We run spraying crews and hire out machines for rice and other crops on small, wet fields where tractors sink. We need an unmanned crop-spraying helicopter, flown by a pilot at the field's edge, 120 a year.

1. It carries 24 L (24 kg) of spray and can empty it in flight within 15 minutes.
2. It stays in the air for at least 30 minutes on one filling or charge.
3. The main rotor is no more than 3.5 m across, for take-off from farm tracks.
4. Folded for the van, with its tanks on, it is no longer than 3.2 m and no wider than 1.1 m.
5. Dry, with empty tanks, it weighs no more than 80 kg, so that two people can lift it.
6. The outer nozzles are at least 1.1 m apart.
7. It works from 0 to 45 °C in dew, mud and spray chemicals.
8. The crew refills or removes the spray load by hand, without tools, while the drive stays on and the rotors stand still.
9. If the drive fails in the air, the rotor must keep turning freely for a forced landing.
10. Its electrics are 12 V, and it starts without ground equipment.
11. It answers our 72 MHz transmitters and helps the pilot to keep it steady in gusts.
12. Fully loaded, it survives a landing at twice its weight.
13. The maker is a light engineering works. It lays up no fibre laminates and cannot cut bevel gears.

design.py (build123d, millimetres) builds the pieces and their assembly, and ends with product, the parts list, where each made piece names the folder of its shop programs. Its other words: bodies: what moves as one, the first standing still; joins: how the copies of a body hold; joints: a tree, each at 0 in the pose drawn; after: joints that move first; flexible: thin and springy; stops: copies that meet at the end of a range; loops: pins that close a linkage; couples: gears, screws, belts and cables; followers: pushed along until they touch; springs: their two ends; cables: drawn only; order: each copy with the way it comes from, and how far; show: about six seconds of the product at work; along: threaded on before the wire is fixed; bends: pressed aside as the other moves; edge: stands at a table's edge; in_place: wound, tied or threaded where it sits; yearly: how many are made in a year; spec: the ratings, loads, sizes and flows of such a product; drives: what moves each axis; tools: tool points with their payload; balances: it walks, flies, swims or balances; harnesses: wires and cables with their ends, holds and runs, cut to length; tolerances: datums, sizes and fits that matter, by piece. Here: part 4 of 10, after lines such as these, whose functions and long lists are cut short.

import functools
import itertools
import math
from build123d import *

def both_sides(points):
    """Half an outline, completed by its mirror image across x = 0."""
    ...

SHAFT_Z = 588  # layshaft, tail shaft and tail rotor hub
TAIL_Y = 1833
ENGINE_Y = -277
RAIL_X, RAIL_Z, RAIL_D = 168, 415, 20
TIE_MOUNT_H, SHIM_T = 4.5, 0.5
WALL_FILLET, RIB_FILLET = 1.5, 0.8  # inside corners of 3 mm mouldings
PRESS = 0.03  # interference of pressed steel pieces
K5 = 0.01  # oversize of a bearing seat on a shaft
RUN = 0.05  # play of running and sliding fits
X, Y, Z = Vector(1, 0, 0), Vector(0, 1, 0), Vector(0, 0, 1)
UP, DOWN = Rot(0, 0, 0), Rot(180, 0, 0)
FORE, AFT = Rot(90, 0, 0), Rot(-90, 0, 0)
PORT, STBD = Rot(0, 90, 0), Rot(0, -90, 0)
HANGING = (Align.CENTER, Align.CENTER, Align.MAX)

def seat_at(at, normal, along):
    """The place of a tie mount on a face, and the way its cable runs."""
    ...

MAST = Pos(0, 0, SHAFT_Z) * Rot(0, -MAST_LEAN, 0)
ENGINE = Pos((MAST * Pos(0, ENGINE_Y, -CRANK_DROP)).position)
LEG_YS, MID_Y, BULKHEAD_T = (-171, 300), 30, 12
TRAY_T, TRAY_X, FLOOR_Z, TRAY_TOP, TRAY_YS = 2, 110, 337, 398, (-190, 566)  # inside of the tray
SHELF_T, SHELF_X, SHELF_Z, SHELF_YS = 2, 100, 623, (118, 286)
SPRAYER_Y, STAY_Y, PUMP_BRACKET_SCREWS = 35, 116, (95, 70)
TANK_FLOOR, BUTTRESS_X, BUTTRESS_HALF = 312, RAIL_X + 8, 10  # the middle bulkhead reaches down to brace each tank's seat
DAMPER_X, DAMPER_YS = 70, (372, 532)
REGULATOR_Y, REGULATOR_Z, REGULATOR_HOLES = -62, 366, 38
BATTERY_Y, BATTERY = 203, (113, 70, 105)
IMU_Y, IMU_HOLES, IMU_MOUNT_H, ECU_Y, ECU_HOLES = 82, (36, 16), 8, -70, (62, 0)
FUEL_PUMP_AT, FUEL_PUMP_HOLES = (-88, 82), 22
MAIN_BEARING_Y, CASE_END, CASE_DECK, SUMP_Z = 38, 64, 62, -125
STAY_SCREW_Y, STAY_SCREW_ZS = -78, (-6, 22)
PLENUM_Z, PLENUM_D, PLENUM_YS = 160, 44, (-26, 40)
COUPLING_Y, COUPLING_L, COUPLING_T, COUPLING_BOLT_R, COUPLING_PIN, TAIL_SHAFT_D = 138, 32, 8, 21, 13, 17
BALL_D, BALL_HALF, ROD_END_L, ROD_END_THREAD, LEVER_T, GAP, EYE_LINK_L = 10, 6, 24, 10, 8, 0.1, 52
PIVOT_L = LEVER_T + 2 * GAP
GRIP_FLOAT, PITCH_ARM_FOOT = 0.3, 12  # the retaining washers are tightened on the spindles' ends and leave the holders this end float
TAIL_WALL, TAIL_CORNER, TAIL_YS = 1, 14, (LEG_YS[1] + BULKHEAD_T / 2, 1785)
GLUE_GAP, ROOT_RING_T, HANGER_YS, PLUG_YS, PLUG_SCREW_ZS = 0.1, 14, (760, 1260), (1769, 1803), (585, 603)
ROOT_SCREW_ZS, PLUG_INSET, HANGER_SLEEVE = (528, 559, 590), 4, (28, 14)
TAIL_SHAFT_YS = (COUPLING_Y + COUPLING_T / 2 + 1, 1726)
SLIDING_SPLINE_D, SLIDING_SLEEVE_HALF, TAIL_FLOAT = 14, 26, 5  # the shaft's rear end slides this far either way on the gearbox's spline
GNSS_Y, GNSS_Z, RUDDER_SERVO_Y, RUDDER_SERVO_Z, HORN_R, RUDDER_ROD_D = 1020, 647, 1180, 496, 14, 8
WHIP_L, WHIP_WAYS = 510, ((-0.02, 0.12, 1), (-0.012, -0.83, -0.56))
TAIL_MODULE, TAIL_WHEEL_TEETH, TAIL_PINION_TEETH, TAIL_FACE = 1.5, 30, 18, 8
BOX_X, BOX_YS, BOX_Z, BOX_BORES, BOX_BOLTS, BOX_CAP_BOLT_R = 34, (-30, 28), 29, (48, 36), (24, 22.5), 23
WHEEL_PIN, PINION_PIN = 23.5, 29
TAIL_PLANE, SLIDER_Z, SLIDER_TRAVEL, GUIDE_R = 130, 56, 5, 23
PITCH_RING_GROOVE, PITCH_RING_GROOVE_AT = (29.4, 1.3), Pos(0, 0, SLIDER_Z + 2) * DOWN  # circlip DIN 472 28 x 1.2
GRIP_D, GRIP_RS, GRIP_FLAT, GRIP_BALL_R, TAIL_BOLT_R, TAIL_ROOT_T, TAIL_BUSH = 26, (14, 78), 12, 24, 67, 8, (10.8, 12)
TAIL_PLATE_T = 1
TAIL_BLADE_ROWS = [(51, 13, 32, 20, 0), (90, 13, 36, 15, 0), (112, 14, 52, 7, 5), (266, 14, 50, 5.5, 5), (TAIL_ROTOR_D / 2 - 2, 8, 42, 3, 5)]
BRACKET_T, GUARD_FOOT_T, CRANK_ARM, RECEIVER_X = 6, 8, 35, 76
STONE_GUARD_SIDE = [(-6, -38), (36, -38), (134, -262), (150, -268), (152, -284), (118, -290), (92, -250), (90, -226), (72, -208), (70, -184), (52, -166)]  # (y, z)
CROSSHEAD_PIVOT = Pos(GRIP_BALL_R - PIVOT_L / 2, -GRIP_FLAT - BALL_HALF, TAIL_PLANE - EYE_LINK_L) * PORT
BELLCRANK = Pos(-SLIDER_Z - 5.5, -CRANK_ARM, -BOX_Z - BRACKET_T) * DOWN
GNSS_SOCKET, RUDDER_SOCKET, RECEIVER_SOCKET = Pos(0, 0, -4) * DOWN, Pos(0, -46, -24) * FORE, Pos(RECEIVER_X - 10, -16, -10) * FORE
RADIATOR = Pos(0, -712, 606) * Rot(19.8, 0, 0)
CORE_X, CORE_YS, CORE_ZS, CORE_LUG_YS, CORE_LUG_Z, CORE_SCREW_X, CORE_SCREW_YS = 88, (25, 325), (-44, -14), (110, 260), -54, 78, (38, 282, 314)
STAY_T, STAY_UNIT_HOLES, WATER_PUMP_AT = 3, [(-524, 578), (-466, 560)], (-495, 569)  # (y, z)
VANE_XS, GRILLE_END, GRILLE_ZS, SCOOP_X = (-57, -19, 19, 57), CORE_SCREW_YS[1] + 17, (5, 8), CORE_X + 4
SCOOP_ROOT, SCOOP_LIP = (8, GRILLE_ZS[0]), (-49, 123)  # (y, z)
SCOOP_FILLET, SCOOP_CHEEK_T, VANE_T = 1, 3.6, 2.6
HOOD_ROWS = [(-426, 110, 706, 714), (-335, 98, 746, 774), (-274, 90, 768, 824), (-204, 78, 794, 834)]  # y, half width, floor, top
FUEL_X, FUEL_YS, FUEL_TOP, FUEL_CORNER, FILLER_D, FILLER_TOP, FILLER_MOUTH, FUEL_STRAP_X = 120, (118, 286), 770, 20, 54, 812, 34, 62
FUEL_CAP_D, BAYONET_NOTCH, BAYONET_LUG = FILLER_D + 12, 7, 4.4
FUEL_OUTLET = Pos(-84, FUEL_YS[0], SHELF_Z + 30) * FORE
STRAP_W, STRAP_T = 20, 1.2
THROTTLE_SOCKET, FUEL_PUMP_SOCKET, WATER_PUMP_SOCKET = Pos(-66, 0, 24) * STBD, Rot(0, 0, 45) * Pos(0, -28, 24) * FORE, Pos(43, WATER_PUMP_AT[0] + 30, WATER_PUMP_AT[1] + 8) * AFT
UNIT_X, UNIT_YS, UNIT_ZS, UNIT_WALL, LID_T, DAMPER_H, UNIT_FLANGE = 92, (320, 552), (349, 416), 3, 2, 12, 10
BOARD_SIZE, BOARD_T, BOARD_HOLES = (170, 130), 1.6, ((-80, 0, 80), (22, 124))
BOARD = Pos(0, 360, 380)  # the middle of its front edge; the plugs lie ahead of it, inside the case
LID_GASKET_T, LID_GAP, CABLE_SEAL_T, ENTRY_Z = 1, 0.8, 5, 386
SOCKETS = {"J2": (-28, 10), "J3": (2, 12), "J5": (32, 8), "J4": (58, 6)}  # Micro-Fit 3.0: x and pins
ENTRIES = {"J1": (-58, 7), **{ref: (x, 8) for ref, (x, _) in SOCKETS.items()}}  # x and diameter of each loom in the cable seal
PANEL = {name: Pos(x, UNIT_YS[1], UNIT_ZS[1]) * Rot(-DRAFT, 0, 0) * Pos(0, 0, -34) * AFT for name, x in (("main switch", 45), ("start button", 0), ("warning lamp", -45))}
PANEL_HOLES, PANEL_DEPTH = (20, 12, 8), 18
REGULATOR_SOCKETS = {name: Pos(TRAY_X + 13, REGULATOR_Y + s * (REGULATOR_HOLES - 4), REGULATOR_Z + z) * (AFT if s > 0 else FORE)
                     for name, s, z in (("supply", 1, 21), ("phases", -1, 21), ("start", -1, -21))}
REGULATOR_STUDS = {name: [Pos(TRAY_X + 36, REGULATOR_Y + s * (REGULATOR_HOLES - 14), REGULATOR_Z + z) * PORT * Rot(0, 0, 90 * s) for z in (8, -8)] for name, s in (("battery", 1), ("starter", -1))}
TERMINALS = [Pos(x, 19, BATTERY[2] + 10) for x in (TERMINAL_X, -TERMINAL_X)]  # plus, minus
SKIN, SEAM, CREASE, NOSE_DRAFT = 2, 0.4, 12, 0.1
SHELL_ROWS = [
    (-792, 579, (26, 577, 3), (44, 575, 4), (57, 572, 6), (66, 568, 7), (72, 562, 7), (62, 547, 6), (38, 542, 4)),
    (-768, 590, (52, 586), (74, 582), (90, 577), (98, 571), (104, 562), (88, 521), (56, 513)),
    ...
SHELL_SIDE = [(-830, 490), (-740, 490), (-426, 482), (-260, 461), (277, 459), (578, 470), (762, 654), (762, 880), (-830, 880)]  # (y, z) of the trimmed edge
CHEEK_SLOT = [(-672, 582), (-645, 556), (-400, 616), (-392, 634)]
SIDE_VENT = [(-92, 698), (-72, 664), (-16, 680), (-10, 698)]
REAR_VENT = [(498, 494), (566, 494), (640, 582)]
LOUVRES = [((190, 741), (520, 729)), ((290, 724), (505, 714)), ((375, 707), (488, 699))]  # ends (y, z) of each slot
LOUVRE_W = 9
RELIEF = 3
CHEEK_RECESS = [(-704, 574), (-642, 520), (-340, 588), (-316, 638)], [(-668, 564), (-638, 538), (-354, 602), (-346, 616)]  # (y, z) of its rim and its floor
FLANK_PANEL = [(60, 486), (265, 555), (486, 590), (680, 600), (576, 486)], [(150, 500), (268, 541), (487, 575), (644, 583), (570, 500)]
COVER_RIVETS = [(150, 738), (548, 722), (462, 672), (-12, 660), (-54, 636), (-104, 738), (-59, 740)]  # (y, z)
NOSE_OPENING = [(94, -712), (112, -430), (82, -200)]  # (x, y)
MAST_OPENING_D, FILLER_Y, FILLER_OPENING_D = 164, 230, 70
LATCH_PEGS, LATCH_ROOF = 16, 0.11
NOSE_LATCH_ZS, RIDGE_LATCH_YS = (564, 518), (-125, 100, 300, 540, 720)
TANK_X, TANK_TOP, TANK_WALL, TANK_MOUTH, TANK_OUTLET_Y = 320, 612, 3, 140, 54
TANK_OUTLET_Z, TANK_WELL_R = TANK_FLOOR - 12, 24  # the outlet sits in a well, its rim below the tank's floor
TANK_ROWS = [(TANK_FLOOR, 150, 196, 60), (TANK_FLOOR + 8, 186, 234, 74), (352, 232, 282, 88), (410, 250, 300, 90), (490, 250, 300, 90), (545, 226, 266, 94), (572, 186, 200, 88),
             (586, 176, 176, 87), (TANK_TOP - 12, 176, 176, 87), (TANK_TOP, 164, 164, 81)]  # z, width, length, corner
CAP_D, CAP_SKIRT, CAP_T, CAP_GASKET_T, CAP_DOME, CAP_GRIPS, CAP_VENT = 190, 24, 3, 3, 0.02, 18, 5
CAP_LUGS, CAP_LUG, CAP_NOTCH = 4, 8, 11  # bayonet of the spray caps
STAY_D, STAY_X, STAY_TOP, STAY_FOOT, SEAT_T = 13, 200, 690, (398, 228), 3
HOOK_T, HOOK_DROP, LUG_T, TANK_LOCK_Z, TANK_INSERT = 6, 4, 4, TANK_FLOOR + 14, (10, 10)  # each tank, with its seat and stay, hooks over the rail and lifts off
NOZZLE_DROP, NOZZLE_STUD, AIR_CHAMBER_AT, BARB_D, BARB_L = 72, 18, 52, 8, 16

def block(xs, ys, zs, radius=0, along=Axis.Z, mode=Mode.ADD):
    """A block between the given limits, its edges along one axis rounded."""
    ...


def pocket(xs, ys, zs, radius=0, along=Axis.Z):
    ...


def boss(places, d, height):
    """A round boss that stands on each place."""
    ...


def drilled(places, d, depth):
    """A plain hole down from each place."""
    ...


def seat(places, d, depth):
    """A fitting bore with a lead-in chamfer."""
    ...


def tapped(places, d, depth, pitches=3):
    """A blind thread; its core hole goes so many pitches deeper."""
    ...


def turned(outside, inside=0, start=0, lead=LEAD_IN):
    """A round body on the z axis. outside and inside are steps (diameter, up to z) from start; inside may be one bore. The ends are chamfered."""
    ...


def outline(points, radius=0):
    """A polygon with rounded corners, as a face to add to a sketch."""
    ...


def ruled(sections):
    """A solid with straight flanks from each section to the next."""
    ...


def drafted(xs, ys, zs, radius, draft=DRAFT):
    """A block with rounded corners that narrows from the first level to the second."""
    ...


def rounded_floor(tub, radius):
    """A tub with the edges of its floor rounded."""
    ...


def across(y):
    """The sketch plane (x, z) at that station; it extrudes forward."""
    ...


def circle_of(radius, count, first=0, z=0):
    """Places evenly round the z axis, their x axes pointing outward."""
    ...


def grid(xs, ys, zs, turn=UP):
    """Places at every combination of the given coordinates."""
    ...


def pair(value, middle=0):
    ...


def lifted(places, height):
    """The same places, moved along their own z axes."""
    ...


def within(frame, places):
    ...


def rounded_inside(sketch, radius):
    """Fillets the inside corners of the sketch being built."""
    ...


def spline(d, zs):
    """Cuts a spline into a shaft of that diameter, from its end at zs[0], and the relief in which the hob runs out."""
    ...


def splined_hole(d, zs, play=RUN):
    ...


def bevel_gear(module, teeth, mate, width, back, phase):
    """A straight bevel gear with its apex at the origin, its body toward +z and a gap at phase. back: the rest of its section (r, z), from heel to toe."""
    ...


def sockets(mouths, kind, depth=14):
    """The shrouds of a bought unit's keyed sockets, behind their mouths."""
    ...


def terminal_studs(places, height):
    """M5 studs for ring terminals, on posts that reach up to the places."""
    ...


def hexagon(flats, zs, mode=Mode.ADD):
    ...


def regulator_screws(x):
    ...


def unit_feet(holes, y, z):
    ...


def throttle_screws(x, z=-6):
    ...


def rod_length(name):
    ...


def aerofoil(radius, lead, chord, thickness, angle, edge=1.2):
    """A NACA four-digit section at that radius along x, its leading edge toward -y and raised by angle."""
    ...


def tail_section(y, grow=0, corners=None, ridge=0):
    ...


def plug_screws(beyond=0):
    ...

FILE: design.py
# ---------------------------------------------------------------- tail drive


def tail_shaft_pins():
    return grid(TAIL_SHAFT_D / 2, 0, (COUPLING_Y + COUPLING_T / 2 + COUPLING_PIN, TAIL_SHAFT_YS[1] - COUPLING_PIN), PORT)


def make_tail_shaft():
    with BuildPart() as shaft:
        turned([(TAIL_SHAFT_D, TAIL_SHAFT_YS[1])], 14, TAIL_SHAFT_YS[0], lead=0)
        drilled(tail_shaft_pins(), 5, TAIL_SHAFT_D)
    return shaft.part

def make_sliding_sleeve():
    front, back = pair(SLIDING_SLEEVE_HALF, TAIL_SHAFT_YS[1])
    with BuildPart() as sleeve:
        turned([(24, back)], [(TAIL_SHAFT_D - PRESS, TAIL_SHAFT_YS[1]), (0, back)], front)
        splined_hole(SLIDING_SPLINE_D, (TAIL_SHAFT_YS[1], back))
        drilled(lifted(tail_shaft_pins()[1:], 4), 5, 25)
    return sleeve.part


def box_bolts(y):
    return grid(pair(BOX_BOLTS[0]), y, pair(BOX_BOLTS[1]), FORE)


def make_tail_end_plug():
    front = Pos(0, PLUG_YS[0], SHAFT_Z)
    with BuildPart() as plug:
        extrude(tail_section(TAIL_YS[1], -PLUG_INSET - RUN), TAIL_YS[1] - PLUG_YS[0], dir=-Y)
        block(pair(30), PLUG_YS, pair(28, SHAFT_Z), 6, Axis.Y)
        boss(Pos(0, PLUG_YS[1], SHAFT_Z) * AFT, BOX_BORES[0] - RUN, 2)
        drilled(front * FORE, 23, 40)
        seat([front * FORE, Pos(0, PLUG_YS[1] + 2, SHAFT_Z) * AFT], 28, 8)  # 6001 bearings
        drilled(within(front, box_bolts(0)), 5.5, 34)
        tapped(plug_screws(-PLUG_INSET), 4, 12)
    return plug.part


def box_cap_screws(z):
    return circle_of(BOX_CAP_BOLT_R, 4, 45, z)


def tail_bracket_screws(z):
    return grid(pair(17), (0, 18), -BOX_Z - z, DOWN)


def make_tail_gearbox():
    with BuildPart() as gearbox:
        block(pair(BOX_X), BOX_YS, pair(BOX_Z))
        fillet(gearbox.edges().filter_by(Axis.X).group_by(Axis.Y)[-1], 5)
        seat([Pos(BOX_X, 0, 0) * PORT, Pos(-BOX_X, 0, 0) * STBD], BOX_BORES[1], BOX_X)
        seat(Pos(0, BOX_YS[0], 0) * FORE, BOX_BORES[0], 24)
        tapped(box_bolts(BOX_YS[0]), 5, 12)
        tapped(within(PORT, box_cap_screws(BOX_X)) + within(STBD, box_cap_screws(BOX_X)), 4, 8.5)
        tapped(tail_bracket_screws(0), 5, 7.5, pitches=2)
    return gearbox.part


def make_gearbox_cap(open_end):
    with BuildPart() as cap:
        inside = [(28, BOX_X + 8), (22, BOX_X + 15)] if open_end else [(28, BOX_X + 8), (22, BOX_X + 10), (0, BOX_X + 13)]  # 6001 bearing, lip seal 12 x 22
        turned([(BOX_BORES[1] - RUN, BOX_X), (56, BOX_X + 5), (36, inside[-1][1])], inside, BOX_X - 3)
        drilled(box_cap_screws(BOX_X + 5), 4.5, 5)
        if open_end:
            drilled(Pos(GUIDE_R, 0, BOX_X + 5), 4, 5)
    return cap.part


def sliding_spline():
    """Its ends, from the tail rotor's axis."""
    middle = TAIL_Y - TAIL_SHAFT_YS[1]
    return middle - SLIDING_SLEEVE_HALF - TAIL_FLOAT, middle - TAIL_FLOAT - 1


def make_tail_input_shaft():
    collar = TAIL_Y - PLUG_YS[0]
    with BuildPart() as shaft:
        turned([(12 + K5, collar), (TAIL_SHAFT_D - 0.5, collar + 5), (SLIDING_SPLINE_D, sliding_spline()[1])], start=12)
        spline(SLIDING_SPLINE_D, sliding_spline()[::-1])
        drilled(Pos(0, 7, WHEEL_PIN) * AFT, 4, 14)
    return shaft.part


def make_tail_rotor_shaft():
    with BuildPart() as shaft:
        turned([(12 + K5, BOX_X - 6), (16, BOX_X), (12 + K5, TAIL_PLANE + 11)], start=-BOX_X - 8)
        drilled(grid(0, 6, (-PINION_PIN, TAIL_PLANE), AFT), 4, 12)
    return shaft.part


def make_tail_bevel(teeth, mate, shoulder, pin, toe, phase):
    end = pin + (4.5 if teeth > mate else 5)
    with BuildPart() as gear:
        bevel_gear(TAIL_MODULE, teeth, mate, TAIL_FACE, [*shoulder, (10, end - 1), (8.3, end - 1), (8.3, end), (6, end), (6, toe[1]), toe], phase)
        drilled(Pos(0, 10, pin) * AFT, 4, 20)
    return gear.part


# ---------------------------------------------------------------- tail rotor


def make_tail_hub():
    shoulder, end = GRIP_RS[0] - GRIP_FLOAT, GRIP_RS[0] + SHIM_T + 25
    with BuildPart() as hub:
        turned([(8 - K5 / 2, -shoulder), (10.4, -12), (22, 12), (10.4, shoulder), (8 - K5 / 2, end)], start=-end)
        tapped([Pos(0, 0, end), Pos(0, 0, -end) * DOWN], 5, 9)
        drilled(Pos(11, 0, 0) * PORT, 12, 22)
        drilled(Pos(0, 11, 0) * AFT, 4, 22)
    return hub.part


def tail_holder_blank():
    root = GRIP_RS[0]
    with BuildPart() as holder:
        turned([(GRIP_D, GRIP_RS[1])], [(16, root + 5), (13, root + 15), (16, root + 20), (16.4, GRIP_RS[1])], root)  # 688 bearings
    return holder.part


def make_tail_blade_holder():
    with BuildPart() as holder:
        add(tail_holder_blank())
        pocket(pair(TAIL_ROOT_T / 2 + GLUE_GAP + TAIL_PLATE_T + RUN), pair(20), (TAIL_BOLT_R - 20, 90), 3.5, Axis.Y)
        pocket(pair(20), (-20, -GRIP_FLAT), (0, GRIP_BALL_R + 8))
        for side in (1, -1):
            pocket((side * GRIP_FLAT, side * 20), pair(20), (TAIL_BOLT_R - 9, 90), 3.5, Axis.Y)
        drilled(Pos(0, -GRIP_FLAT, GRIP_BALL_R) * FORE, 4, 8)
        drilled(Pos(20, 0, TAIL_BOLT_R) * PORT, 5.1, 40)
    return holder.part


def make_tail_blade():
    with BuildPart() as blade:
        add(Solid.make_loft([aerofoil(*row) for row in TAIL_BLADE_ROWS], True))
        for side in (1, -1):
            pocket((0, TAIL_BLADE_ROWS[2][0] - 1), pair(50), (side * TAIL_ROOT_T / 2, side * 20))
        drilled(Pos(TAIL_BOLT_R, 0, 5), TAIL_BUSH[0] + 2 * GLUE_GAP, 10)
    return blade.part


def tail_blade_plates():
    return grid(0, 0, pair(TAIL_ROOT_T / 2 + GLUE_GAP + TAIL_PLATE_T / 2, TAIL_PLANE - TAIL_PLATE_T / 2))


def make_tail_blade_plate():
    """Two of them, bonded on, lead the blade's pull into the bush."""
    with BuildPart() as plate:
        block((TAIL_BLADE_ROWS[0][0], TAIL_BLADE_ROWS[1][0] + 6), pair(11.5), (0, TAIL_PLATE_T), 4)
        drilled(Pos(TAIL_BOLT_R, 0, TAIL_PLATE_T), TAIL_BUSH[0] + 2 * GLUE_GAP, TAIL_PLATE_T)
    return plate.part


def make_pitch_sleeve():
    with BuildPart() as sleeve:
        turned([(18.5, SLIDER_Z + 2), (15, SLIDER_Z + 9), (14.5 + PRESS, TAIL_PLANE - EYE_LINK_L + 5)], 12 + K5 + RUN, SLIDER_Z, 0.3)
    return sleeve.part


def crosshead_pivots():
    return [turn * CROSSHEAD_PIVOT for turn in circle_of(0, 2)]


def make_crosshead():
    x, y, z = CROSSHEAD_PIVOT.position
    with BuildPart() as crosshead:
        arm = [(x - 9, y - 5), (x, y - 5), (x, y + 6), (9, 8)]
        extrude(Pos(0, 0, z - 5) * outline([*arm, *((-a, -b) for a, b in arm)], 2), 10)
        boss(Pos(0, 0, SLIDER_Z + 9), 18.5, 10)
        seat(Pos(0, 0, SLIDER_Z + 9) * DOWN, 14.5, 30)
        tapped(crosshead_pivots(), 4, 8)
    return crosshead.part


def make_pitch_ring():
    with BuildPart() as ring:
        with BuildSketch(mode=Mode.PRIVATE) as plan:
            Circle(17.5)
            RectangleRounded(2 * GUIDE_R + 10, 12, 3)
        extrude(Pos(0, 0, SLIDER_Z - 1) * rounded_inside(plan, 6), 12)
        seat(Pos(0, 0, SLIDER_Z - 1) * DOWN, 28, 10)  # 6902 bearing
        drilled(lifted([PITCH_RING_GROOVE_AT], PITCH_RING_GROOVE[1]), *PITCH_RING_GROOVE)
        drilled(Pos(0, 0, SLIDER_Z + 11), 24, 10)
        drilled(Pos(GUIDE_R, 0, SLIDER_Z + 11), 4.2, 12)
        pocket((-40, 1 - GUIDE_R), pair(10), pair(2 + RUN, SLIDER_Z + 5.5))
    return ring.part


def make_bellcrank():
    with BuildPart() as crank:
        with BuildSketch(mode=Mode.PRIVATE) as plan:
            Circle(9)
            for end in (X * CRANK_ARM, -Y * CRANK_ARM):
                SlotCenterPoint(end / 2, end, 9)
            add(outline([(0, 0), (0, -24), (24, 0)]))
        extrude(Pos(0, 0, GAP) * rounded_inside(plan, 6), LEVER_T)
        drilled(Pos(0, 0, PIVOT_L), 7, PIVOT_L)
        drilled([Pos(CRANK_ARM, 0, PIVOT_L)], 4, PIVOT_L)
        drilled([Pos(0, -CRANK_ARM, PIVOT_L)], 4, PIVOT_L)
    return crank.part


def rudder_rod_ends():
    return [DOWN, Pos(0, 0, rod_length("rudder") - 2 * ROD_END_THREAD)]


def make_rudder_rod():
    with BuildPart() as rod:
        boss(UP, RUDDER_ROD_D, rudder_rod_ends()[1].position.Z)
        tapped(rudder_rod_ends(), 4, 12)
    return rod.part


def receiver_screws(z):
    return grid(RECEIVER_X - 12, (4, 22), -BOX_Z - z, DOWN)


def make_tail_bracket():
    x, y, _ = BELLCRANK.position
    with BuildPart() as bracket:
        plan = [(x - 4, y + 7), (x - 4, y - 9), (-20, -10), (RECEIVER_X - 4, -4), (RECEIVER_X - 4, 29), (-26, 29), (-32, -8)]
        extrude(Pos(0, 0, -BOX_Z - BRACKET_T) * outline(plan, 4), BRACKET_T)
        drilled(tail_bracket_screws(BRACKET_T) + receiver_screws(BRACKET_T), 5.5, BRACKET_T)
        drilled(BELLCRANK, 4, BRACKET_T)
    return bracket.part


def make_stone_guard():
    top = -BOX_Z - BRACKET_T
    with BuildPart() as guard:
        extrude(Plane.YZ * outline(STONE_GUARD_SIDE, 5), 9, both=True)
        fillet(guard.edges().filter_by(Plane.YZ), 4)
        block(pair(24), (-8, 40), (top - GUARD_FOOT_T, top), 5)
        drilled(tail_bracket_screws(BRACKET_T + GUARD_FOOT_T), 5.5, GUARD_FOOT_T)
    return guard.part


def whip_places():
    return [Plane(at, z_dir=aim).location for at, aim in zip(((RECEIVER_X + 6, 17, 4), (RECEIVER_X + 6, -18, -32)), WHIP_WAYS)]


def make_receiver():
    with BuildPart() as receiver:
        block(pair(18, RECEIVER_X), (-12, 32), (-BOX_Z, 0), 5, Axis.X)
        boss(lifted(whip_places(), -14), 14, 14)
        sockets([RECEIVER_SOCKET], "M8", 8)
        drilled(whip_places(), 6, 8)
        drilled(receiver_screws(0), 5, 8)
    return receiver.part


def make_whip_antenna():
    with BuildPart() as whip:
        turned([(6, 0), (12, 30), (7, WHIP_L - 46), (13, WHIP_L - 20)], start=-7)
    return whip.part


# ---------------------------------------------------------------- cooling


def radiator_lugs(beyond):
    return [Pos(ENGINE.position.X + side * (CASE_DECK + beyond), y, CORE_LUG_Z) * turn for side, turn in ((1, PORT), (-1, STBD)) for y in CORE_LUG_YS]


def core_screws(ys, lift=0):
    return grid(pair(CORE_SCREW_X), ys, CORE_ZS[1] + lift)


def radiator_barbs():
    """Left inlet, right inlet, outlet and overflow."""
    return [Pos(x, y, CORE_LUG_Z - 2) * AFT for x, y in ((80, 216), (-80, 216), (0, 72), (-80, 62))]


def make_radiator():
    with BuildPart() as radiator:
        block(pair(CORE_X), CORE_YS, CORE_ZS, 4)
        with Locations(grid(list(range(-63, 64, 9)), sum(CORE_YS) / 2 - 10, CORE_ZS)):
            Box(6.5, 236, 8, mode=Mode.SUBTRACT)
        for place in radiator_lugs(-5):
            block(pair(5, place.position.X), pair(8, place.position.Y), (CORE_LUG_Z - 8, CORE_ZS[0] + 5))
        for place, d in zip(radiator_barbs(), (12, 12, 12, 6)):
            boss(Pos(place.position - Y * 26 - Z * 8), 15.6, 25)
            barbs([place], d, 20)
        drilled(radiator_lugs(0) + core_screws(CORE_SCREW_YS), 5, 10)
    return radiator.part


def stay_unit_screws(x, turn):
    return [Pos(x, y, z) * turn for y, z in STAY_UNIT_HOLES]


def make_radiator_stay():
    def on_core(y, z):
        return tuple((RADIATOR * Pos(0, y, z)).position)[1:]

    root = [(ENGINE_Y + STAY_SCREW_Y, ENGINE.position.Z + z) for z in STAY_SCREW_ZS]
    edge = [(root[0][0] + 9, root[0][1] - 11), (root[1][0] + 9, root[1][1] + 8), on_core(CORE_LUG_YS[1] + 9, -46), on_core(CORE_LUG_YS[0] - 10, -46), on_core(CORE_LUG_YS[0] - 10, -64)]
    with BuildPart() as stay:
        with BuildSketch(Plane.YZ):
            add(outline(edge, 6))
            add(outline([(-530, 598), (-380, 552), (-455, 624)], 8), mode=Mode.SUBTRACT)
            with Locations(*root, *STAY_UNIT_HOLES, *(on_core(y, CORE_LUG_Z) for y in CORE_LUG_YS)):
                Circle(2.75, mode=Mode.SUBTRACT)
        extrude(amount=STAY_T)
    return stay.part


def stay_foot(x, thickness):
    """The flange of a unit that is screwed to a radiator stay."""
    with BuildSketch(Plane.YZ.offset(x), mode=Mode.PRIVATE) as foot:
        SlotCenterPoint(WATER_PUMP_AT, STAY_UNIT_HOLES[0], 14)
    extrude(foot.sketch, -thickness)


def water_pump_barbs():
    """Inlet, left outlet and right outlet."""
    return [Pos(x, *WATER_PUMP_AT) * Rot(turn, 0, 0) * Pos(0, 0, 44) for x, turn in ((0, 62), (13, -140), (-13, -140))]


def make_water_pump():
    x = ENGINE.position.X + CASE_DECK
    with BuildPart() as pump:
        boss(Pos(x, *WATER_PUMP_AT) * STBD, 40, 50)
        boss(Pos(24, *WATER_PUMP_AT) * STBD, 48, 48)
        stay_foot(x, 10)
        barbs(water_pump_barbs(), 12, 20)
        sockets([WATER_PUMP_SOCKET], "Superseal 2", 18)
        drilled(stay_unit_screws(x, PORT), 5, 10)
    return pump.part


def recovery_barb():
    return Pos(-90, WATER_PUMP_AT[0] - 54, 586) * FORE


def make_recovery_tank():
    x = ENGINE.position.X - CASE_DECK - STAY_T
    with BuildPart() as bottle:
        block((x - 56, x - 8), pair(38, WATER_PUMP_AT[0]), (520, 598), 10, Axis.X)
        boss(Pos(x - 42, WATER_PUMP_AT[0], 598), 24, 12)
        stay_foot(x, 10)
        barbs([recovery_barb()], 6)
        drilled(stay_unit_screws(x, PORT), 5, 10)
    return bottle.part


def grille_well(inset, low):
    """The well that reaches from the cover's flange down to the radiator."""
    return drafted(pair(CORE_X + 2 - inset), (16 + inset, GRILLE_END - 2 - inset), (GRILLE_ZS[1], low), 5 - inset)


def grille_bays(half_width, ys, low, radius):
    """The rooms beside and between the vanes, from the flange down."""
    xs = [-half_width, *(side for x in VANE_XS for side in pair(VANE_T / 2, x)), half_width]
    return [drafted(span, ys, (GRILLE_ZS[1], low), radius) for span in zip(xs[::2], xs[1::2])]


def make_radiator_cover():
    def rib(side_view, x, foot, crest):
        zs = [z for _, z in side_view]
        wedge = outline([(x + a, z) for a, z in both_sides([(foot / 2, min(zs)), (crest / 2, max(zs))])])
        return Solid.extrude(Plane.YZ.offset(-200) * outline(side_view), X * 400) & Solid.extrude(across(-100) * wedge, Y * 500)

    top, end, (root, low), (lip, high) = CORE_ZS[1], GRILLE_END, SCOOP_ROOT, SCOOP_LIP
    wall, cheek = GRILLE_ZS[1] - low, SCOOP_X - SCOOP_CHEEK_T
    scoop_corners = [(0, root + 1.5, low + wall), *((x, y, z) for x in pair(cheek) for y, z in ((50, low + wall), ((root + lip) / 2 + 3, (low + high) / 2)))]
    with BuildPart() as cover:
        extrude(Pos(0, 0, low) * outline(both_sides([(SCOOP_X + SCOOP_FILLET + GAP, root), (SCOOP_X + 18, end)])), wall)
        add(rib([SCOOP_ROOT, (root + 3, low), (lip + 3, high), SCOOP_LIP], 0, 2 * SCOOP_X, 2 * SCOOP_X - 2.2))
        for x in pair(SCOOP_X - SCOOP_CHEEK_T / 2):
            add(rib([SCOOP_ROOT, (96, low), (30, 56), (lip + 3, high), SCOOP_LIP], x, SCOOP_CHEEK_T, SCOOP_CHEEK_T - 2.2))
        fillet([cover.edges().sort_by_distance(corner)[0] for corner in scoop_corners], SCOOP_FILLET)
        fillet([cover.edges().sort_by_distance((x, 50, low + wall))[0] for x in pair(SCOOP_X)], SCOOP_FILLET)  # outside the cheeks
        add(rounded_floor(grille_well(0, top), WALL_FILLET + wall))
        fillet(cover.faces().filter_by(Axis.Z).sort_by(Axis.Z)[1].inner_wires()[0].edges(), WALL_FILLET)  # under the flange
        for bay in grille_bays(CORE_X + 2 - wall, (16 + wall, end - 2 - wall), top + wall, 2):
            add(rounded_floor(bay, WALL_FILLET), mode=Mode.SUBTRACT)
        add(grille_bays(CORE_SCREW_X - 8, (30, end - 10), top, 2), mode=Mode.SUBTRACT)
        for x in VANE_XS:
            add(rib([(66, low + wall), (end - 3.7, low + wall), (end - 4, 34), (250, 30), (90, 10)], x, VANE_T, 2))
        drilled(core_screws(CORE_SCREW_YS[:2], wall), 5.5, wall)
    return cover.part


def make_vent_hood():
    def section(y, half, floor, top, inset=0, down=0, up=0):
        lean = 0.3 * (top - floor)
        side = [(half - inset, floor - down), (half - inset - lean - 0.3 * up, top - inset + up)]
        return RADIATOR.inverse() * (across(y) * outline(both_sides(side), min(3.5, (top - floor) / 4)))

    ramp, roof = HOOD_ROWS[:3], HOOD_ROWS[2:]
    with BuildPart() as hood:
        add(ruled([section(*row) for row in HOOD_ROWS]))
        add(ruled([section(*row, 3.5, -3, 12) for row in ramp]), mode=Mode.SUBTRACT)
        add(ruled([section(*roof[0], 3, 5), section(roof[1][0] - 3, *roof[1][1:], 3, 8)]), mode=Mode.SUBTRACT)
        for x in pair(30):
            extrude(RADIATOR.inverse() * (Plane.YZ.offset(x) * outline([(-310, 757), (-276, 769), (-256, 825), (-272, 823)])), 1.2, both=True)
        boss(core_screws(CORE_SCREW_YS[2]), 17, 14)
        drilled(core_screws(CORE_SCREW_YS[2], 30), 10, 27)
        drilled(core_screws(CORE_SCREW_YS[2], 3), 5.5, 3)
    return hood.part


# ---------------------------------------------------------------- intake and fuel


def make_throttle_body():
    with BuildPart() as body:
        turned([(PLENUM_D - 4, 0), (48, 46), (42, 60)], 32, -12)
        block((-62, -20), pair(22), (4, 44), 8, Axis.X)
        sockets([THROTTLE_SOCKET], "M8", 8)
        drilled(Pos(24, 0, 24) * PORT, 6 + RUN, 48)
        drilled(throttle_screws(PLENUM_D / 2 - 2), 4, 5)
    return body.part


def make_throttle_plate():
    with BuildPart() as plate:
        with Locations(Pos(0, 0, 24) * Rot(50, 0, 0)):
            Cylinder(15.8, 1.2)
        boss(Pos(-24, 0, 24) * PORT, 6, 48)
    return plate.part


def make_air_cleaner():
    with BuildPart() as cleaner:
        turned([(50, 64), (84, 70), (78, 120), (84, 126)], [(42, 60), (36, 70), (60, 120), (0, 126)], 48)
    return cleaner.part


def fuel_tank_solid(inset=0):
    with BuildPart() as tank:
        block(pair(FUEL_X - inset), (FUEL_YS[0] + inset, FUEL_YS[1] - inset), (SHELF_Z + inset, FUEL_TOP - inset))
        fillet(tank.edges(), FUEL_CORNER - inset)
        boss(Pos(0, FILLER_Y, FUEL_TOP - inset), FILLER_D - 2 * inset, FILLER_TOP - FUEL_TOP)
        root, rim = tank.edges().filter_by(GeomType.CIRCLE).group_by(SortBy.RADIUS)[-1].sort_by(Axis.Z)
        fillet(root, 4 + inset)
        fillet(rim, 4 - inset)
    return tank.part


def bayonet_notches():
    return grid(pair(FILLER_MOUTH / 2), FILLER_Y, FILLER_TOP)


def make_fuel_tank():
    with BuildPart() as tank:
        add(fuel_tank_solid())
        add(fuel_tank_solid(TANK_WALL), mode=Mode.SUBTRACT)
        drilled(Pos(0, FILLER_Y, FILLER_TOP), FILLER_MOUTH, 5)
        drilled(bayonet_notches(), BAYONET_NOTCH, 5)
        drilled(FUEL_OUTLET, 12, 5)
    return tank.part


def fuel_outlet_barb():
    return Pos(0, -22, 9) * FORE


def make_fuel_outlet():
    with BuildPart() as outlet:
        turned([(12, 0), (18, 3), (12, 14)], start=-6)
        drilled(Pos(0, 0, -6) * DOWN, 4, 17)
        barbs([fuel_outlet_barb()], 6, depth=2)
    return outlet.part


def fuel_pump_barbs():
    """Inlet, and the outlets to the left and right injectors."""
    return [Pos(0, 8, 90), Rot(0, 0, -25) * Pos(34, 0, 58) * PORT, Rot(0, 0, -55) * Pos(0, -34, 58) * FORE]


def make_fuel_pump():
    with BuildPart() as pump:
        turned([(34, 74)])
        block(pair(FUEL_PUMP_HOLES + 6), pair(7), (0, 4), 5)
        barbs(fuel_pump_barbs(), 6)
        sockets([FUEL_PUMP_SOCKET], "Superseal 2")
        drilled(grid(pair(FUEL_PUMP_HOLES), 0, 4), 4.5, 4)
    return pump.part


def make_strap(ys, zs, corner):
    """A closed strap round a load, its upper corners rounded."""
    def loop_face(grow):
        face = outline([(y, z) for y, z in ((ys[0] - grow, zs[0] - grow), (ys[1] + grow, zs[0] - grow), (ys[1] + grow, zs[1] + grow), (ys[0] - grow, zs[1] + grow))])
        return face.fillet_2d(corner + grow, face.vertices().group_by(Axis.Y)[-1])

    with BuildPart() as strap:
        with BuildSketch(Plane.YZ):
            add(loop_face(STRAP_T))
            add(loop_face(0), mode=Mode.SUBTRACT)
        extrude(amount=STRAP_W / 2, both=True)
    return strap.part


# ---------------------------------------------------------------- electrics


def lid_screws(z=0):
    return grid(pair(UNIT_X + 5.5), (UNIT_YS[0] + 5, sum(UNIT_YS) / 2, UNIT_YS[1] - 5), UNIT_ZS[1] + z)


def board_screws(z=0):
    return grid(*BOARD_HOLES, z)


def damper_places(z, turn=UP):
    return grid(pair(DAMPER_X), DAMPER_YS, z, turn)


def case_body(inset):
    body = drafted(pair(UNIT_X - inset), (UNIT_YS[0] + inset, UNIT_YS[1] - inset), (UNIT_ZS[1], UNIT_ZS[0] + inset), 6 - inset)
    return rounded_floor(body, WALL_FILLET + UNIT_WALL - inset)


def case_rim(thickness):
    block(pair(UNIT_X + UNIT_FLANGE), (UNIT_YS[0] - 2, UNIT_YS[1] + 2), (UNIT_ZS[1], UNIT_ZS[1] + thickness), 6)


def cable_notch():
    """Open to the rim, so that the looms are laid in with their plugs."""
    with BuildPart() as notch:
        extrude(across(UNIT_YS[0] + UNIT_WALL + 2) * outline(both_sides([(70, ENTRY_Z - 9), (73, UNIT_ZS[1] + 10)]), 2), 12)
    return notch.part


def case_moulding():
    floor, board_z = UNIT_ZS[0] + UNIT_WALL, BOARD.position.Z
    with BuildPart() as case:
        add(case_body(0))
        case_rim(-UNIT_WALL)
        fillet(case.faces().filter_by(Axis.Z).sort_by(Axis.Z)[1].inner_wires()[0].edges(), WALL_FILLET)  # under the rim
        add(case_body(UNIT_WALL), mode=Mode.SUBTRACT)
        with Locations(lid_screws()):
            Cone(3.6, 3.9, 12, align=HANGING)
            Cone(1.6, 1.45, 12, align=HANGING, mode=Mode.SUBTRACT)
        with Locations(within(BOARD, board_screws())):
            Cone(3.3, 3, board_z - floor, align=HANGING)
            Cone(0.95, 1.2, board_z - floor - 1, align=HANGING, mode=Mode.SUBTRACT)
        fillet(case.edges().filter_by(GeomType.CIRCLE).filter_by_position(Axis.Z, *pair(GAP, floor)).filter_by(lambda edge: edge.is_closed), RIB_FILLET)  # roots of the posts
        drilled(damper_places(floor), 4.5, UNIT_WALL)
        add(cable_notch(), mode=Mode.SUBTRACT)
    return case.part


def make_control_case():
    with BuildPart() as case:
        add(case_moulding())
        for place, d in zip(PANEL.values(), PANEL_HOLES):
            drilled(place * Pos(0, 0, 1), d, UNIT_WALL + 2)
    return case.part


def make_control_lid():
    with BuildPart() as lid:
        case_rim(LID_T)
        drilled(lid_screws(LID_T), 4.3, LID_T)
    return lid.part


def make_lid_gasket():
    with BuildPart() as gasket:
        case_rim(LID_GASKET_T)
        pocket(pair(UNIT_X - UNIT_WALL), (UNIT_YS[0] + UNIT_WALL + CABLE_SEAL_T + 1, UNIT_YS[1] - UNIT_WALL), pair(2, UNIT_ZS[1]), 3)
        drilled(lid_screws(LID_GASKET_T), 4.3, LID_GASKET_T)
    return gasket.part


def make_cable_seal():
    """One of two combs that close round the looms behind the case's notch; the lid presses them together."""
    with BuildPart() as seal:
        block(pair(84), (0, UNIT_ZS[1] - ENTRY_Z), pair(CABLE_SEAL_T / 2))
        for x, d in ENTRIES.values():
            drilled(Pos(x, 0, CABLE_SEAL_T / 2), d, CABLE_SEAL_T)
    return seal.part


def make_control_board():
    with BuildPart() as board:
        block(pair(BOARD_SIZE[0] / 2), (0, BOARD_SIZE[1]), (0, BOARD_T))
        drilled(board_screws(BOARD_T), 3.2, BOARD_T)
        for x, pins in SOCKETS.values():
            drilled(grid(pair(0.75 * pins - 3.65, x) if pins > 6 else x, 4.2, BOARD_T), 3, BOARD_T)  # the sockets' pegs
    return board.part


def make_rubber_mount():
    with BuildPart() as mount:
        turned([(16, DAMPER_H)])
        drilled([Pos(0, 0, DAMPER_H), DOWN], 4, 5.6)
    return mount.part


def make_sensor_mount():
    with BuildPart() as mount:
        turned([(4, 0), (10, IMU_MOUNT_H)], start=-6)
        drilled(Pos(0, 0, IMU_MOUNT_H), 4, 5)
    return mount.part


def make_main_switch():
    with BuildPart() as switch:
        turned([(PANEL_HOLES[0], 0), (23, 2.5)], start=-PANEL_DEPTH)
        extrude(Plane.YZ * outline([(-7, 2), (7, 2), (7, 7.5), (0, 4), (-7, 3.5)]), 5.5, both=True)
    return switch.part


def make_start_button():
    with BuildPart() as button:
        turned([(PANEL_HOLES[1], 0), (17, 3), (10, 6)], start=-PANEL_DEPTH)
    return button.part


def make_warning_lamp():
    with BuildPart() as lamp:
        turned([(PANEL_HOLES[2], 0), (12, 2), (9, 8)], start=-PANEL_DEPTH)
    return lamp.part


def make_battery():
    length, width, height = BATTERY
    with BuildPart() as battery:
        block(pair(length / 2), pair(width / 2), (0, height), 3, Axis.X)
        terminal_studs(TERMINALS, 10)
    return battery.part


def make_boxed_unit(size, holes, mouths):
    with BuildPart() as unit:
        block(pair(size[0] / 2), pair(size[1] / 2), (0, size[2]), 5)
        block(pair(holes[0] + 6), pair(holes[1] + 8), (0, 4), 5)
        for kind, places in mouths.items():
            sockets(places, kind)
        drilled(unit_feet(holes, 0, 4), 4.5, 4)
    return unit.part


def make_regulator():
    x = TRAY_X + TRAY_T
    with BuildPart() as regulator:
        block((x, x + 6), pair(REGULATOR_HOLES + 8, REGULATOR_Y), pair(10, REGULATOR_Z), 6, Axis.X)
        block((x, x + 30), pair(REGULATOR_HOLES - 6, REGULATOR_Y), pair(31, REGULATOR_Z), 3, Axis.X)
        with Locations(grid(x + 30, REGULATOR_Y, [REGULATOR_Z + 8 * k for k in range(-3, 4)])):
            Box(24, 80, 5, mode=Mode.SUBTRACT)
        for mouth, kind in zip(REGULATOR_SOCKETS.values(), ("XT60", "MR60", "M8")):
            sockets([mouth], kind, 10)
        for studs in REGULATOR_STUDS.values():
            terminal_studs(studs, 18)
        drilled(regulator_screws(x + 6), 5.5, 6)
    return regulator.part


# ---------------------------------------------------------------- shell


def eased(net):
    """A function that gives the section at any row number, on curves that pass through the rows and never overshoot them."""
    flat = [[c for p in row for c in p] for row in net]
    spans = [sum((q - p).length for p, q in zip(a, b)) for a, b in zip(net, net[1:])]
    rates = [[(v - u) / h for u, v in zip(a, b)] for a, b, h in zip(flat, flat[1:], spans)]
    slopes = [rates[0], *([2 * p * q / (p + q) if p * q > 0 else 0 for p, q in zip(a, b)] for a, b in zip(rates, rates[1:])), rates[-1]]

    def section(at):
        k = min(max(math.floor(at), 0), len(spans) - 1)
        t, h = at - k, spans[k]
        row = [(1 + 2 * t) * (1 - t) ** 2 * a + t * (1 - t) ** 2 * h * p + t * t * (3 - 2 * t) * b + t * t * (t - 1) * h * q
               for a, b, p, q in zip(flat[k], flat[k + 1], slopes[k], slopes[k + 1])]
        return [Vector(row[j:j + 3]) for j in range(0, len(row), 3)]

    return section


def cubic_through(a, b, c, d):
    """The poles of the cubic that passes through four points at even steps."""
    return [a, (b * 18 - a * 5 - c * 9 + d * 2) / 6, (c * 18 - d * 5 - b * 9 + a * 2) / 6, d]


def half_body(rows, grow=0, crease=CREASE, past=45):
    """The left half of a creased body, lofted along y from row to row and grown outward by a wall. It reaches past x = 0."""
    section = eased([[Vector(0, y, ridge), *(Vector(p[0], y + sum(p[2:]), p[1]) for p in points), Vector(0, y + sum(points[-1][2:]), points[-1][1] - 0.1 * points[-1][0])]
                     for y, ridge, *points in rows])
    last = len(rows) - 1

    def facets(at):
        row = section(at)
        cuts = [(b - a) * (crease / ((b - a).length + 2.5 * crease)) for a, b in zip(row, row[1:])]
        return [(a + cut * (j > 0), b - cut * (j < len(cuts) - 1)) for j, (a, b, cut) in enumerate(zip(row, row[1:], cuts))]

    @functools.cache
    def strips(third):
        """The poles of each facet and blend across one section."""
        at, end_y = third / 3, {0: rows[0][0] - grow, 3 * last: rows[-1][0] + grow}.get(third)
        row, before, after = facets(at), facets(at - 0.02), facets(at + 0.02)
        normals = [[(b - a).cross(after[j][i] - before[j][i]).normalized() for i in (0, 1)] for j, (a, b) in enumerate(row)]
        if third == 0:
            normals = [[n / (1.05 - n.Y) for n in both] for both in normals]  # mitred against the nose's face
        ends = [[p + n * grow for p, n in zip(facet, both)] for facet, both in zip(row, normals)]
        for facet, i in ((ends[0], 0), (ends[-1], 1)):
            run = facet[i] - facet[1 - i]
            facet[i] += run * ((-past - grow - facet[i].X) / run.X)
        out = [ends[0]]
        for j, corner in enumerate(section(at)[1:-1], 1):
            m, n = normals[j - 1][1], normals[j][0]
            out += [[ends[j - 1][1], corner + (m + n) * (grow / (1 + m.normalized().dot(n.normalized()))), ends[j][0]], ends[j]]
        return out if end_y is None else [[Vector(p.X, end_y + NOSE_DRAFT * p.X * (third == 0), p.Z) for p in strip] for strip in out]

    faces = []
    for k in range(last):
        for four in zip(*(strips(3 * k + i) for i in range(4))):
            faces.append(Face.make_bezier_surface([cubic_through(*run) for run in zip(*four)]))
    closing = []
    for end in (strips(0), strips(3 * last)):
        closing.append(Edge.make_line(end[-1][-1], end[0][0]))
        faces.append(Face(Wire([*(Edge.make_bezier(*strip) for strip in end), closing[-1]])))
    rim = [e for f in faces[:-2] for e in f.edges() if abs((e @ 0.5).X + past + grow) < 1e-5]
    return Solid(Shell([*faces, Face(Wire(rim + closing))]))


def trimmed_wall(side_view, outer, inner):
    """The wall between two half bodies, within an outline seen from the side."""
    air = Solid.make_box(800, 4000, 1200, Plane((-400, -1500, 0))).cut(outer)
    return Solid.extrude(Plane.YZ.offset(SEAM) * side_view.face(), X * 320).cut(Compound([air, inner]))


def met(body, start, direction):
    """Where a line from outside meets a body, and the normal there."""
    return min(body.find_intersection_points(Axis(start, direction)), key=lambda hit: hit[0].dot(direction))

def relief(body, rim, floor, out):
    """A panel (out = 1) or a recess (-1) on a body's flank. Its edge slopes from the outline rim to the outline floor."""
    def ring(plan, lift, x):
        corners = [Vector(0, *p) for p in plan]
        sides = [[a + (b - a) * k / 8 for k in range(9)] for a, b in zip(corners, [*corners[1:], corners[0]])]
        flat, draped = ([[on(p) for p in side] for side in sides] for on in (lambda p: p + X * x, lambda p: met(body, p + X * 400, -X)[0] + X * lift))
        return [Wire([Edge.make_spline(side, parameters=list(range(9))) for side in loop]) for loop in (flat, draped)]

    return Solid.make_loft([*ring(rim, -out, 200 - 200 * out), *ring(floor, (RELIEF + 1) * out, 200 + 200 * out)[::-1]], True)


@functools.cache
def shell_body(grow=0):
    """The cheek slot lies in a recess, and a panel stands out of the rear flank."""
    body = half_body(SHELL_ROWS, grow)
    recess = relief(body, *CHEEK_RECESS, -1).cut(Pos(-RELIEF, 0, 0) * body)
    panel = relief(body, *FLANK_PANEL, 1) & Pos(RELIEF, 0, 0) * body
    return body.cut(recess).fuse(panel).solid()


@functools.cache
def shell_fasteners():
    """The latches on the seam, and the rivets on the left (1) and right (-1) cover."""
    skin = half_body(SHELL_ROWS, SKIN)
    seam = [met(skin, (0, -900, z), Y) for z in NOSE_LATCH_ZS] + [met(skin, (0, y, 900), -Z) for y in RIDGE_LATCH_YS]
    flank = [met(skin, (400, y, z), -X) for y, z in COVER_RIVETS]
    return {"latches": [seat_at(p, (0, n.Y, n.Z), X) for p, n in seam],
            **{side: [Plane((side * p.X, p.Y, p.Z), z_dir=(side * n.X, n.Y, n.Z)).location for p, n in flank] for side in (1, -1)}}


def make_push_rivet(grip):
    with BuildPart() as rivet:
        revolve(Plane.XZ * outline([(0, -grip - 4), (1.6, -grip - 4), (2.4, -grip - GAP), (1.95, -grip - GAP), (1.95, RUN), (4.5, RUN), (4.2, 1), (2.5, 1.8), (0, 2)]), Axis.Z)
        pocket(pair(0.6), pair(3), (-grip - 4, 0))
    return rivet.part


def shell_side_view():
    """What the router leaves of a side cover, seen from the side (y, z)."""
    with BuildSketch() as view:
        add(outline(SHELL_SIDE))
        for window in (CHEEK_SLOT, SIDE_VENT, REAR_VENT):
            add(outline(window, 5), mode=Mode.SUBTRACT)
        for a, b in LOUVRES:
            SlotCenterPoint((Vector(a) + Vector(b)) / 2, b, LOUVRE_W, mode=Mode.SUBTRACT)
    return view.sketch


def shell_openings():
    """The openings for radiator, mast and fuel filler, seen from above."""
    with BuildSketch() as view:
        add(outline(both_sides(NOSE_OPENING), 10))
        with Locations(((MAST * Pos(0, 0, 245)).position.X, 0)):
            Circle(MAST_OPENING_D / 2)
        with Locations((0, FILLER_Y)):
            Circle(FILLER_OPENING_D / 2)
    return view.sketch


@functools.cache
def trimmed_shell():
    return trimmed_wall(shell_side_view(), shell_body(SKIN), shell_body())


def make_side_cover(side):
    with BuildPart() as cover:
        add(trimmed_shell() if side > 0 else trimmed_shell().mirror(Plane.YZ))
        with BuildSketch(Plane.XY.offset(590)):
            add(shell_openings())
        extrude(amount=300, mode=Mode.SUBTRACT)
        drilled(latch_holes(side), 5, 8)
        drilled(lifted(shell_fasteners()[side], 1), 4, 4)
    return cover.part


def latch_holes(side):
    return [latch * Pos(side * LATCH_PEGS, 0, 1) for latch in shell_fasteners()["latches"]]


def make_cover_latch():
    drop = LATCH_PEGS * LATCH_ROOF
    with BuildPart() as latch:
        extrude(Plane.XZ * outline([(0, 0), (24, -24 * LATCH_ROOF), (24, 2), (12, 6), (-12, 6), (-24, 2), (-24, -24 * LATCH_ROOF)], 1.5), 8, both=True)
        boss(grid(pair(LATCH_PEGS), 0, -drop - 5), 5, 7)
        boss(grid(pair(LATCH_PEGS), 0, -drop - 5), 6.4, 2.3)
    return latch.part


def make_cover_clip(y, face, side):
    with BuildPart() as clip:
        block((face - 18, face), pair(20, y), (RAIL_Z + 6, 484), 4, Axis.X)
        boss(Pos(RAIL_X, y - 20, RAIL_Z) * AFT, RAIL_D + 5, 40)
        drilled(Pos(RAIL_X, y + 20, RAIL_Z) * AFT, RAIL_D + 0.1, 40)
        pocket((RAIL_X - 20, RAIL_X), pair(20, y), pair(RAIL_D / 2 - 0.6, RAIL_Z))
        add(Pos(GLUE_GAP, 0, 0) * shell_body(SKIN), mode=Mode.SUBTRACT)
        if side < 0:
            mirror(about=Plane.YZ, mode=Mode.REPLACE)
    return clip.part


# ---------------------------------------------------------------- sprayer


def rounded_plan(z, width, length, corner, inset=0):
    return Pos(0, 0, z) * outline(both_sides([(width / 2 - inset, y) for y in pair(length / 2 - inset)]), corner - inset)


def tank_solid(inset=0):
    """The tank flows through its rows; each side and corner is a patch from row to row."""
    section = eased([[Vector(w / 2, 0, z), Vector(l / 2, r, z)] for z, w, l, r in TANK_ROWS])
    last, faces = len(TANK_ROWS) - 1, []

    def poles(third):
        (wide, long), before, after = (section(third / 3 + d) for d in (0, -0.01, 0.01))
        way = (after[1] - before[1] + after[0] - before[0]) * 0.5
        out, up = Vector(way.Z, -way.X).normalized().to_tuple()[:2] if 0 < third < 3 * last else (0.3, 1 if third else -1)
        x, y, r, z = wide.X - inset * out, long.X - inset * out, long.Y - inset * out, wide.Z - inset * up
        ring = [(sx * a, sy * b, z) for sx, sy in ((1, 1), (-1, 1), (-1, -1), (1, -1)) for a, b in [(x, y - r), (x, y), (x - r, y)][::sx * sy]]
        return [[Vector(p) for p in strip] for k in range(0, 12, 3) for strip in (ring[k:k + 3], [ring[k + 2], ring[(k + 3) % 12]])]

    def weights(strip):
        return [1, math.sqrt(0.5), 1] if len(strip) == 3 else [1, 1]

    for k in range(last):
        for four in zip(*(poles(3 * k + i) for i in range(4))):
            faces.append(Face.make_bezier_surface([cubic_through(*run) for run in zip(*four)], [[w] * 4 for w in weights(four[0])]))
    faces += [Face(Wire([Edge.make_bezier(*strip, weights=weights(strip)) for strip in poles(end)])) for end in (0, 3 * last)]
    return Solid(Shell(faces))


def tank_bolts(z):
    return grid(pair(42), pair(44), z)


def tank_moulding(inset=0):
    """The wall closes over four blind pockets for the inserts, so that no screw passes the floor, and dips into a well for the outlet."""
    dome = Solid.make_cylinder(TANK_INSERT[0] / 2 + inset, TANK_INSERT[1] + inset + 1)
    well = Solid.make_cone(TANK_WELL_R - inset, TANK_WELL_R + 2 - inset, TANK_FLOOR - TANK_OUTLET_Z + 1)
    with BuildPart() as moulding:
        add(tank_solid(inset))
        with Locations((0, TANK_OUTLET_Y, TANK_OUTLET_Z + inset)):
            add(well.fillet(6 - inset, well.edges().sort_by(Axis.Z)[:1]))
        with Locations(tank_bolts(TANK_FLOOR - 1)):
            add(dome.fillet(inset, dome.edges().sort_by(Axis.Z)[-1:]) if inset else dome, mode=Mode.SUBTRACT)
    return moulding.part


def make_spray_tank():
    with BuildPart() as tank:
        add(tank_moulding())
        add(tank_moulding(TANK_WALL), mode=Mode.SUBTRACT)
        drilled(Pos(0, 0, TANK_TOP), TANK_MOUTH, 8)
        drilled(circle_of(TANK_MOUTH / 2, CAP_LUGS, 180 / CAP_LUGS, TANK_TOP), CAP_NOTCH, 5)
        drilled(Pos(0, TANK_OUTLET_Y, TANK_OUTLET_Z + 5), 16.5, 5)
    return tank.part


def make_tank_insert():
    with BuildPart() as insert:
        turned([(TANK_INSERT[0] + 4 * PRESS, TANK_INSERT[1])], [(5, TANK_INSERT[1] - 1.5), (0, TANK_INSERT[1])], lead=0)
    return insert.part


def cap_moulding(d, skirt, mouth, grips, play=0.1):
    r, plug, under, top, dome = d / 2 - 1.5, mouth / 2 - play, CAP_GASKET_T, CAP_GASKET_T + CAP_T, CAP_DOME * d
    section = [(0, top + dome), (plug - 12, top + dome), (plug - 6, top), (r - 3, top), (r - 0.5, top - 2.5), (r, -skirt), (r - 2, -skirt), (r - 2.5, under),
               (plug, under), (plug - 0.1, -TANK_WALL - 0.1), (plug - 0.2, -TANK_WALL - 1.2), (plug - 0.9, -10), (plug - 2, -10), (plug - 2.2, under),
               (plug - 7, under), (plug - 13, under + dome), (0, under + dome)]
    with BuildPart() as cap:
        revolve(Plane.XZ * outline(section), Axis.Z)
        with PolarLocations(0, grips):
            add(drafted((r - 1.9, r + 1.8), pair(3.5), (-skirt, 2), 1))
    return cap.part


def cap_vent(d):
    return Pos(0, 0, CAP_GASKET_T + CAP_T + CAP_DOME * d)


def bayonet_lugs(mouth, count, width, reach):
    """They pass the mouth's notches, and part of a turn draws them under the rim by their ramps."""
    under, half = -TANK_WALL - RUN, width / 2
    lug = outline(both_sides([(half, under - 5), (half, under - 1.2), (half - 1.4, under)]))
    for turn in circle_of(0, count):
        extrude(turn * across(mouth / 2 + reach).location * lug, reach + 1.6)


def make_spray_tank_cap():
    with BuildPart() as cap:
        add(cap_moulding(CAP_D, CAP_SKIRT, TANK_MOUTH, CAP_GRIPS, play=0.3))
        bayonet_lugs(TANK_MOUTH, CAP_LUGS, CAP_LUG, 3)
        drilled(cap_vent(CAP_D), CAP_VENT, CAP_T)
    return cap.part


def make_fuel_cap():
    with BuildPart() as cap:
        add(cap_moulding(FUEL_CAP_D, 8, FILLER_MOUTH, 10))
        bayonet_lugs(FILLER_MOUTH, 2, BAYONET_LUG, 2.4)
        drilled(cap_vent(FUEL_CAP_D), CAP_VENT, CAP_T)
    return cap.part


def make_vent_valve():
    with BuildPart() as valve:
        turned([(CAP_VENT + 1.2, -CAP_T), (CAP_VENT, 0), (9, 2)], start=-CAP_T - 2)
    return valve.part


def make_tank_hook():
    x, low, top = STAY_X - STAY_D / 2, RAIL_Z - HOOK_DROP, RAIL_Z + RAIL_D
    with BuildPart() as hook:
        with BuildSketch(across(HOOK_T / 2)):
            add(outline([(x, top), (RAIL_X - RAIL_D, top), (RAIL_X - RAIL_D, low), (RAIL_X + 13, low), (x - 6, low - 18), (x, low - 18)], 2))
            with Locations((RAIL_X, RAIL_Z - GAP - RAIL_D / 2)):
                SlotCenterToCenter(RAIL_D, RAIL_D + 2 * GAP, 90, mode=Mode.SUBTRACT)
        extrude(amount=HOOK_T)
    return hook.part


def make_tank_lug():
    """It stands on the seat's tongue, beside the bulkhead's buttress."""
    drop = TANK_LOCK_Z - TANK_FLOOR
    with BuildPart() as lug:
        extrude(outline([(-10, -drop), (30, -drop), (30, 4 - drop), (10, 10), (-10, 10)], 2), LUG_T / 2, both=True)
        Hole(3.3)
    return lug.part


def make_wing_screw():
    with BuildPart() as screw:
        turned([(6, 0), (12, 8)], start=-16)
        extrude(Plane.XZ * outline(both_sides([(5, 1), (16, 9), (13, 16), (2, 7)]), 1), 1.3, both=True)
    return screw.part


def make_tank_seat():
    x, y = BUTTRESS_X + BUTTRESS_HALF + GAP - TANK_X, MID_Y - SPRAYER_Y
    with BuildPart() as plate:
        block(pair(54), pair(STAY_Y + 3), (TANK_FLOOR - SEAT_T, TANK_FLOOR), 24)
        pocket(pair(30), pair(90), (TANK_FLOOR - SEAT_T, TANK_FLOOR), 18)
        extrude(Pos(0, y, TANK_FLOOR - SEAT_T) * outline([(x, -14), (-40, -36), (-40, 36), (x, 14)], 4), SEAT_T)
        drilled(tank_bolts(TANK_FLOOR), 7.5, SEAT_T)  # wide, for the scatter of the tank's shrinkage
    return plate.part


def barbs(places, d=BARB_D, length=BARB_L, depth=0):
    """Hose tails that end at the places; their bores go on into the body."""
    boss(lifted(places, -length - 4), d, length + 4)
    drilled(places, d - 3, length + 4 + depth)


def outlet_barb():
    return Pos(-44, 0, -18) * STBD


def make_tank_outlet():
    with BuildPart() as outlet:
        turned([(20, -4), (30, 0), (16, 12)], start=-26)
        boss(Pos(-8, 0, -18) * STBD, 15, 20)  # self-closing coupling
        drilled(Pos(0, 0, 12), 9, 33)
        barbs([outlet_barb()], depth=24)
    return outlet.part


def make_outlet_nut():
    with BuildPart() as nut:
        hexagon(24, (0, 7))
        Hole(8)
    return nut.part
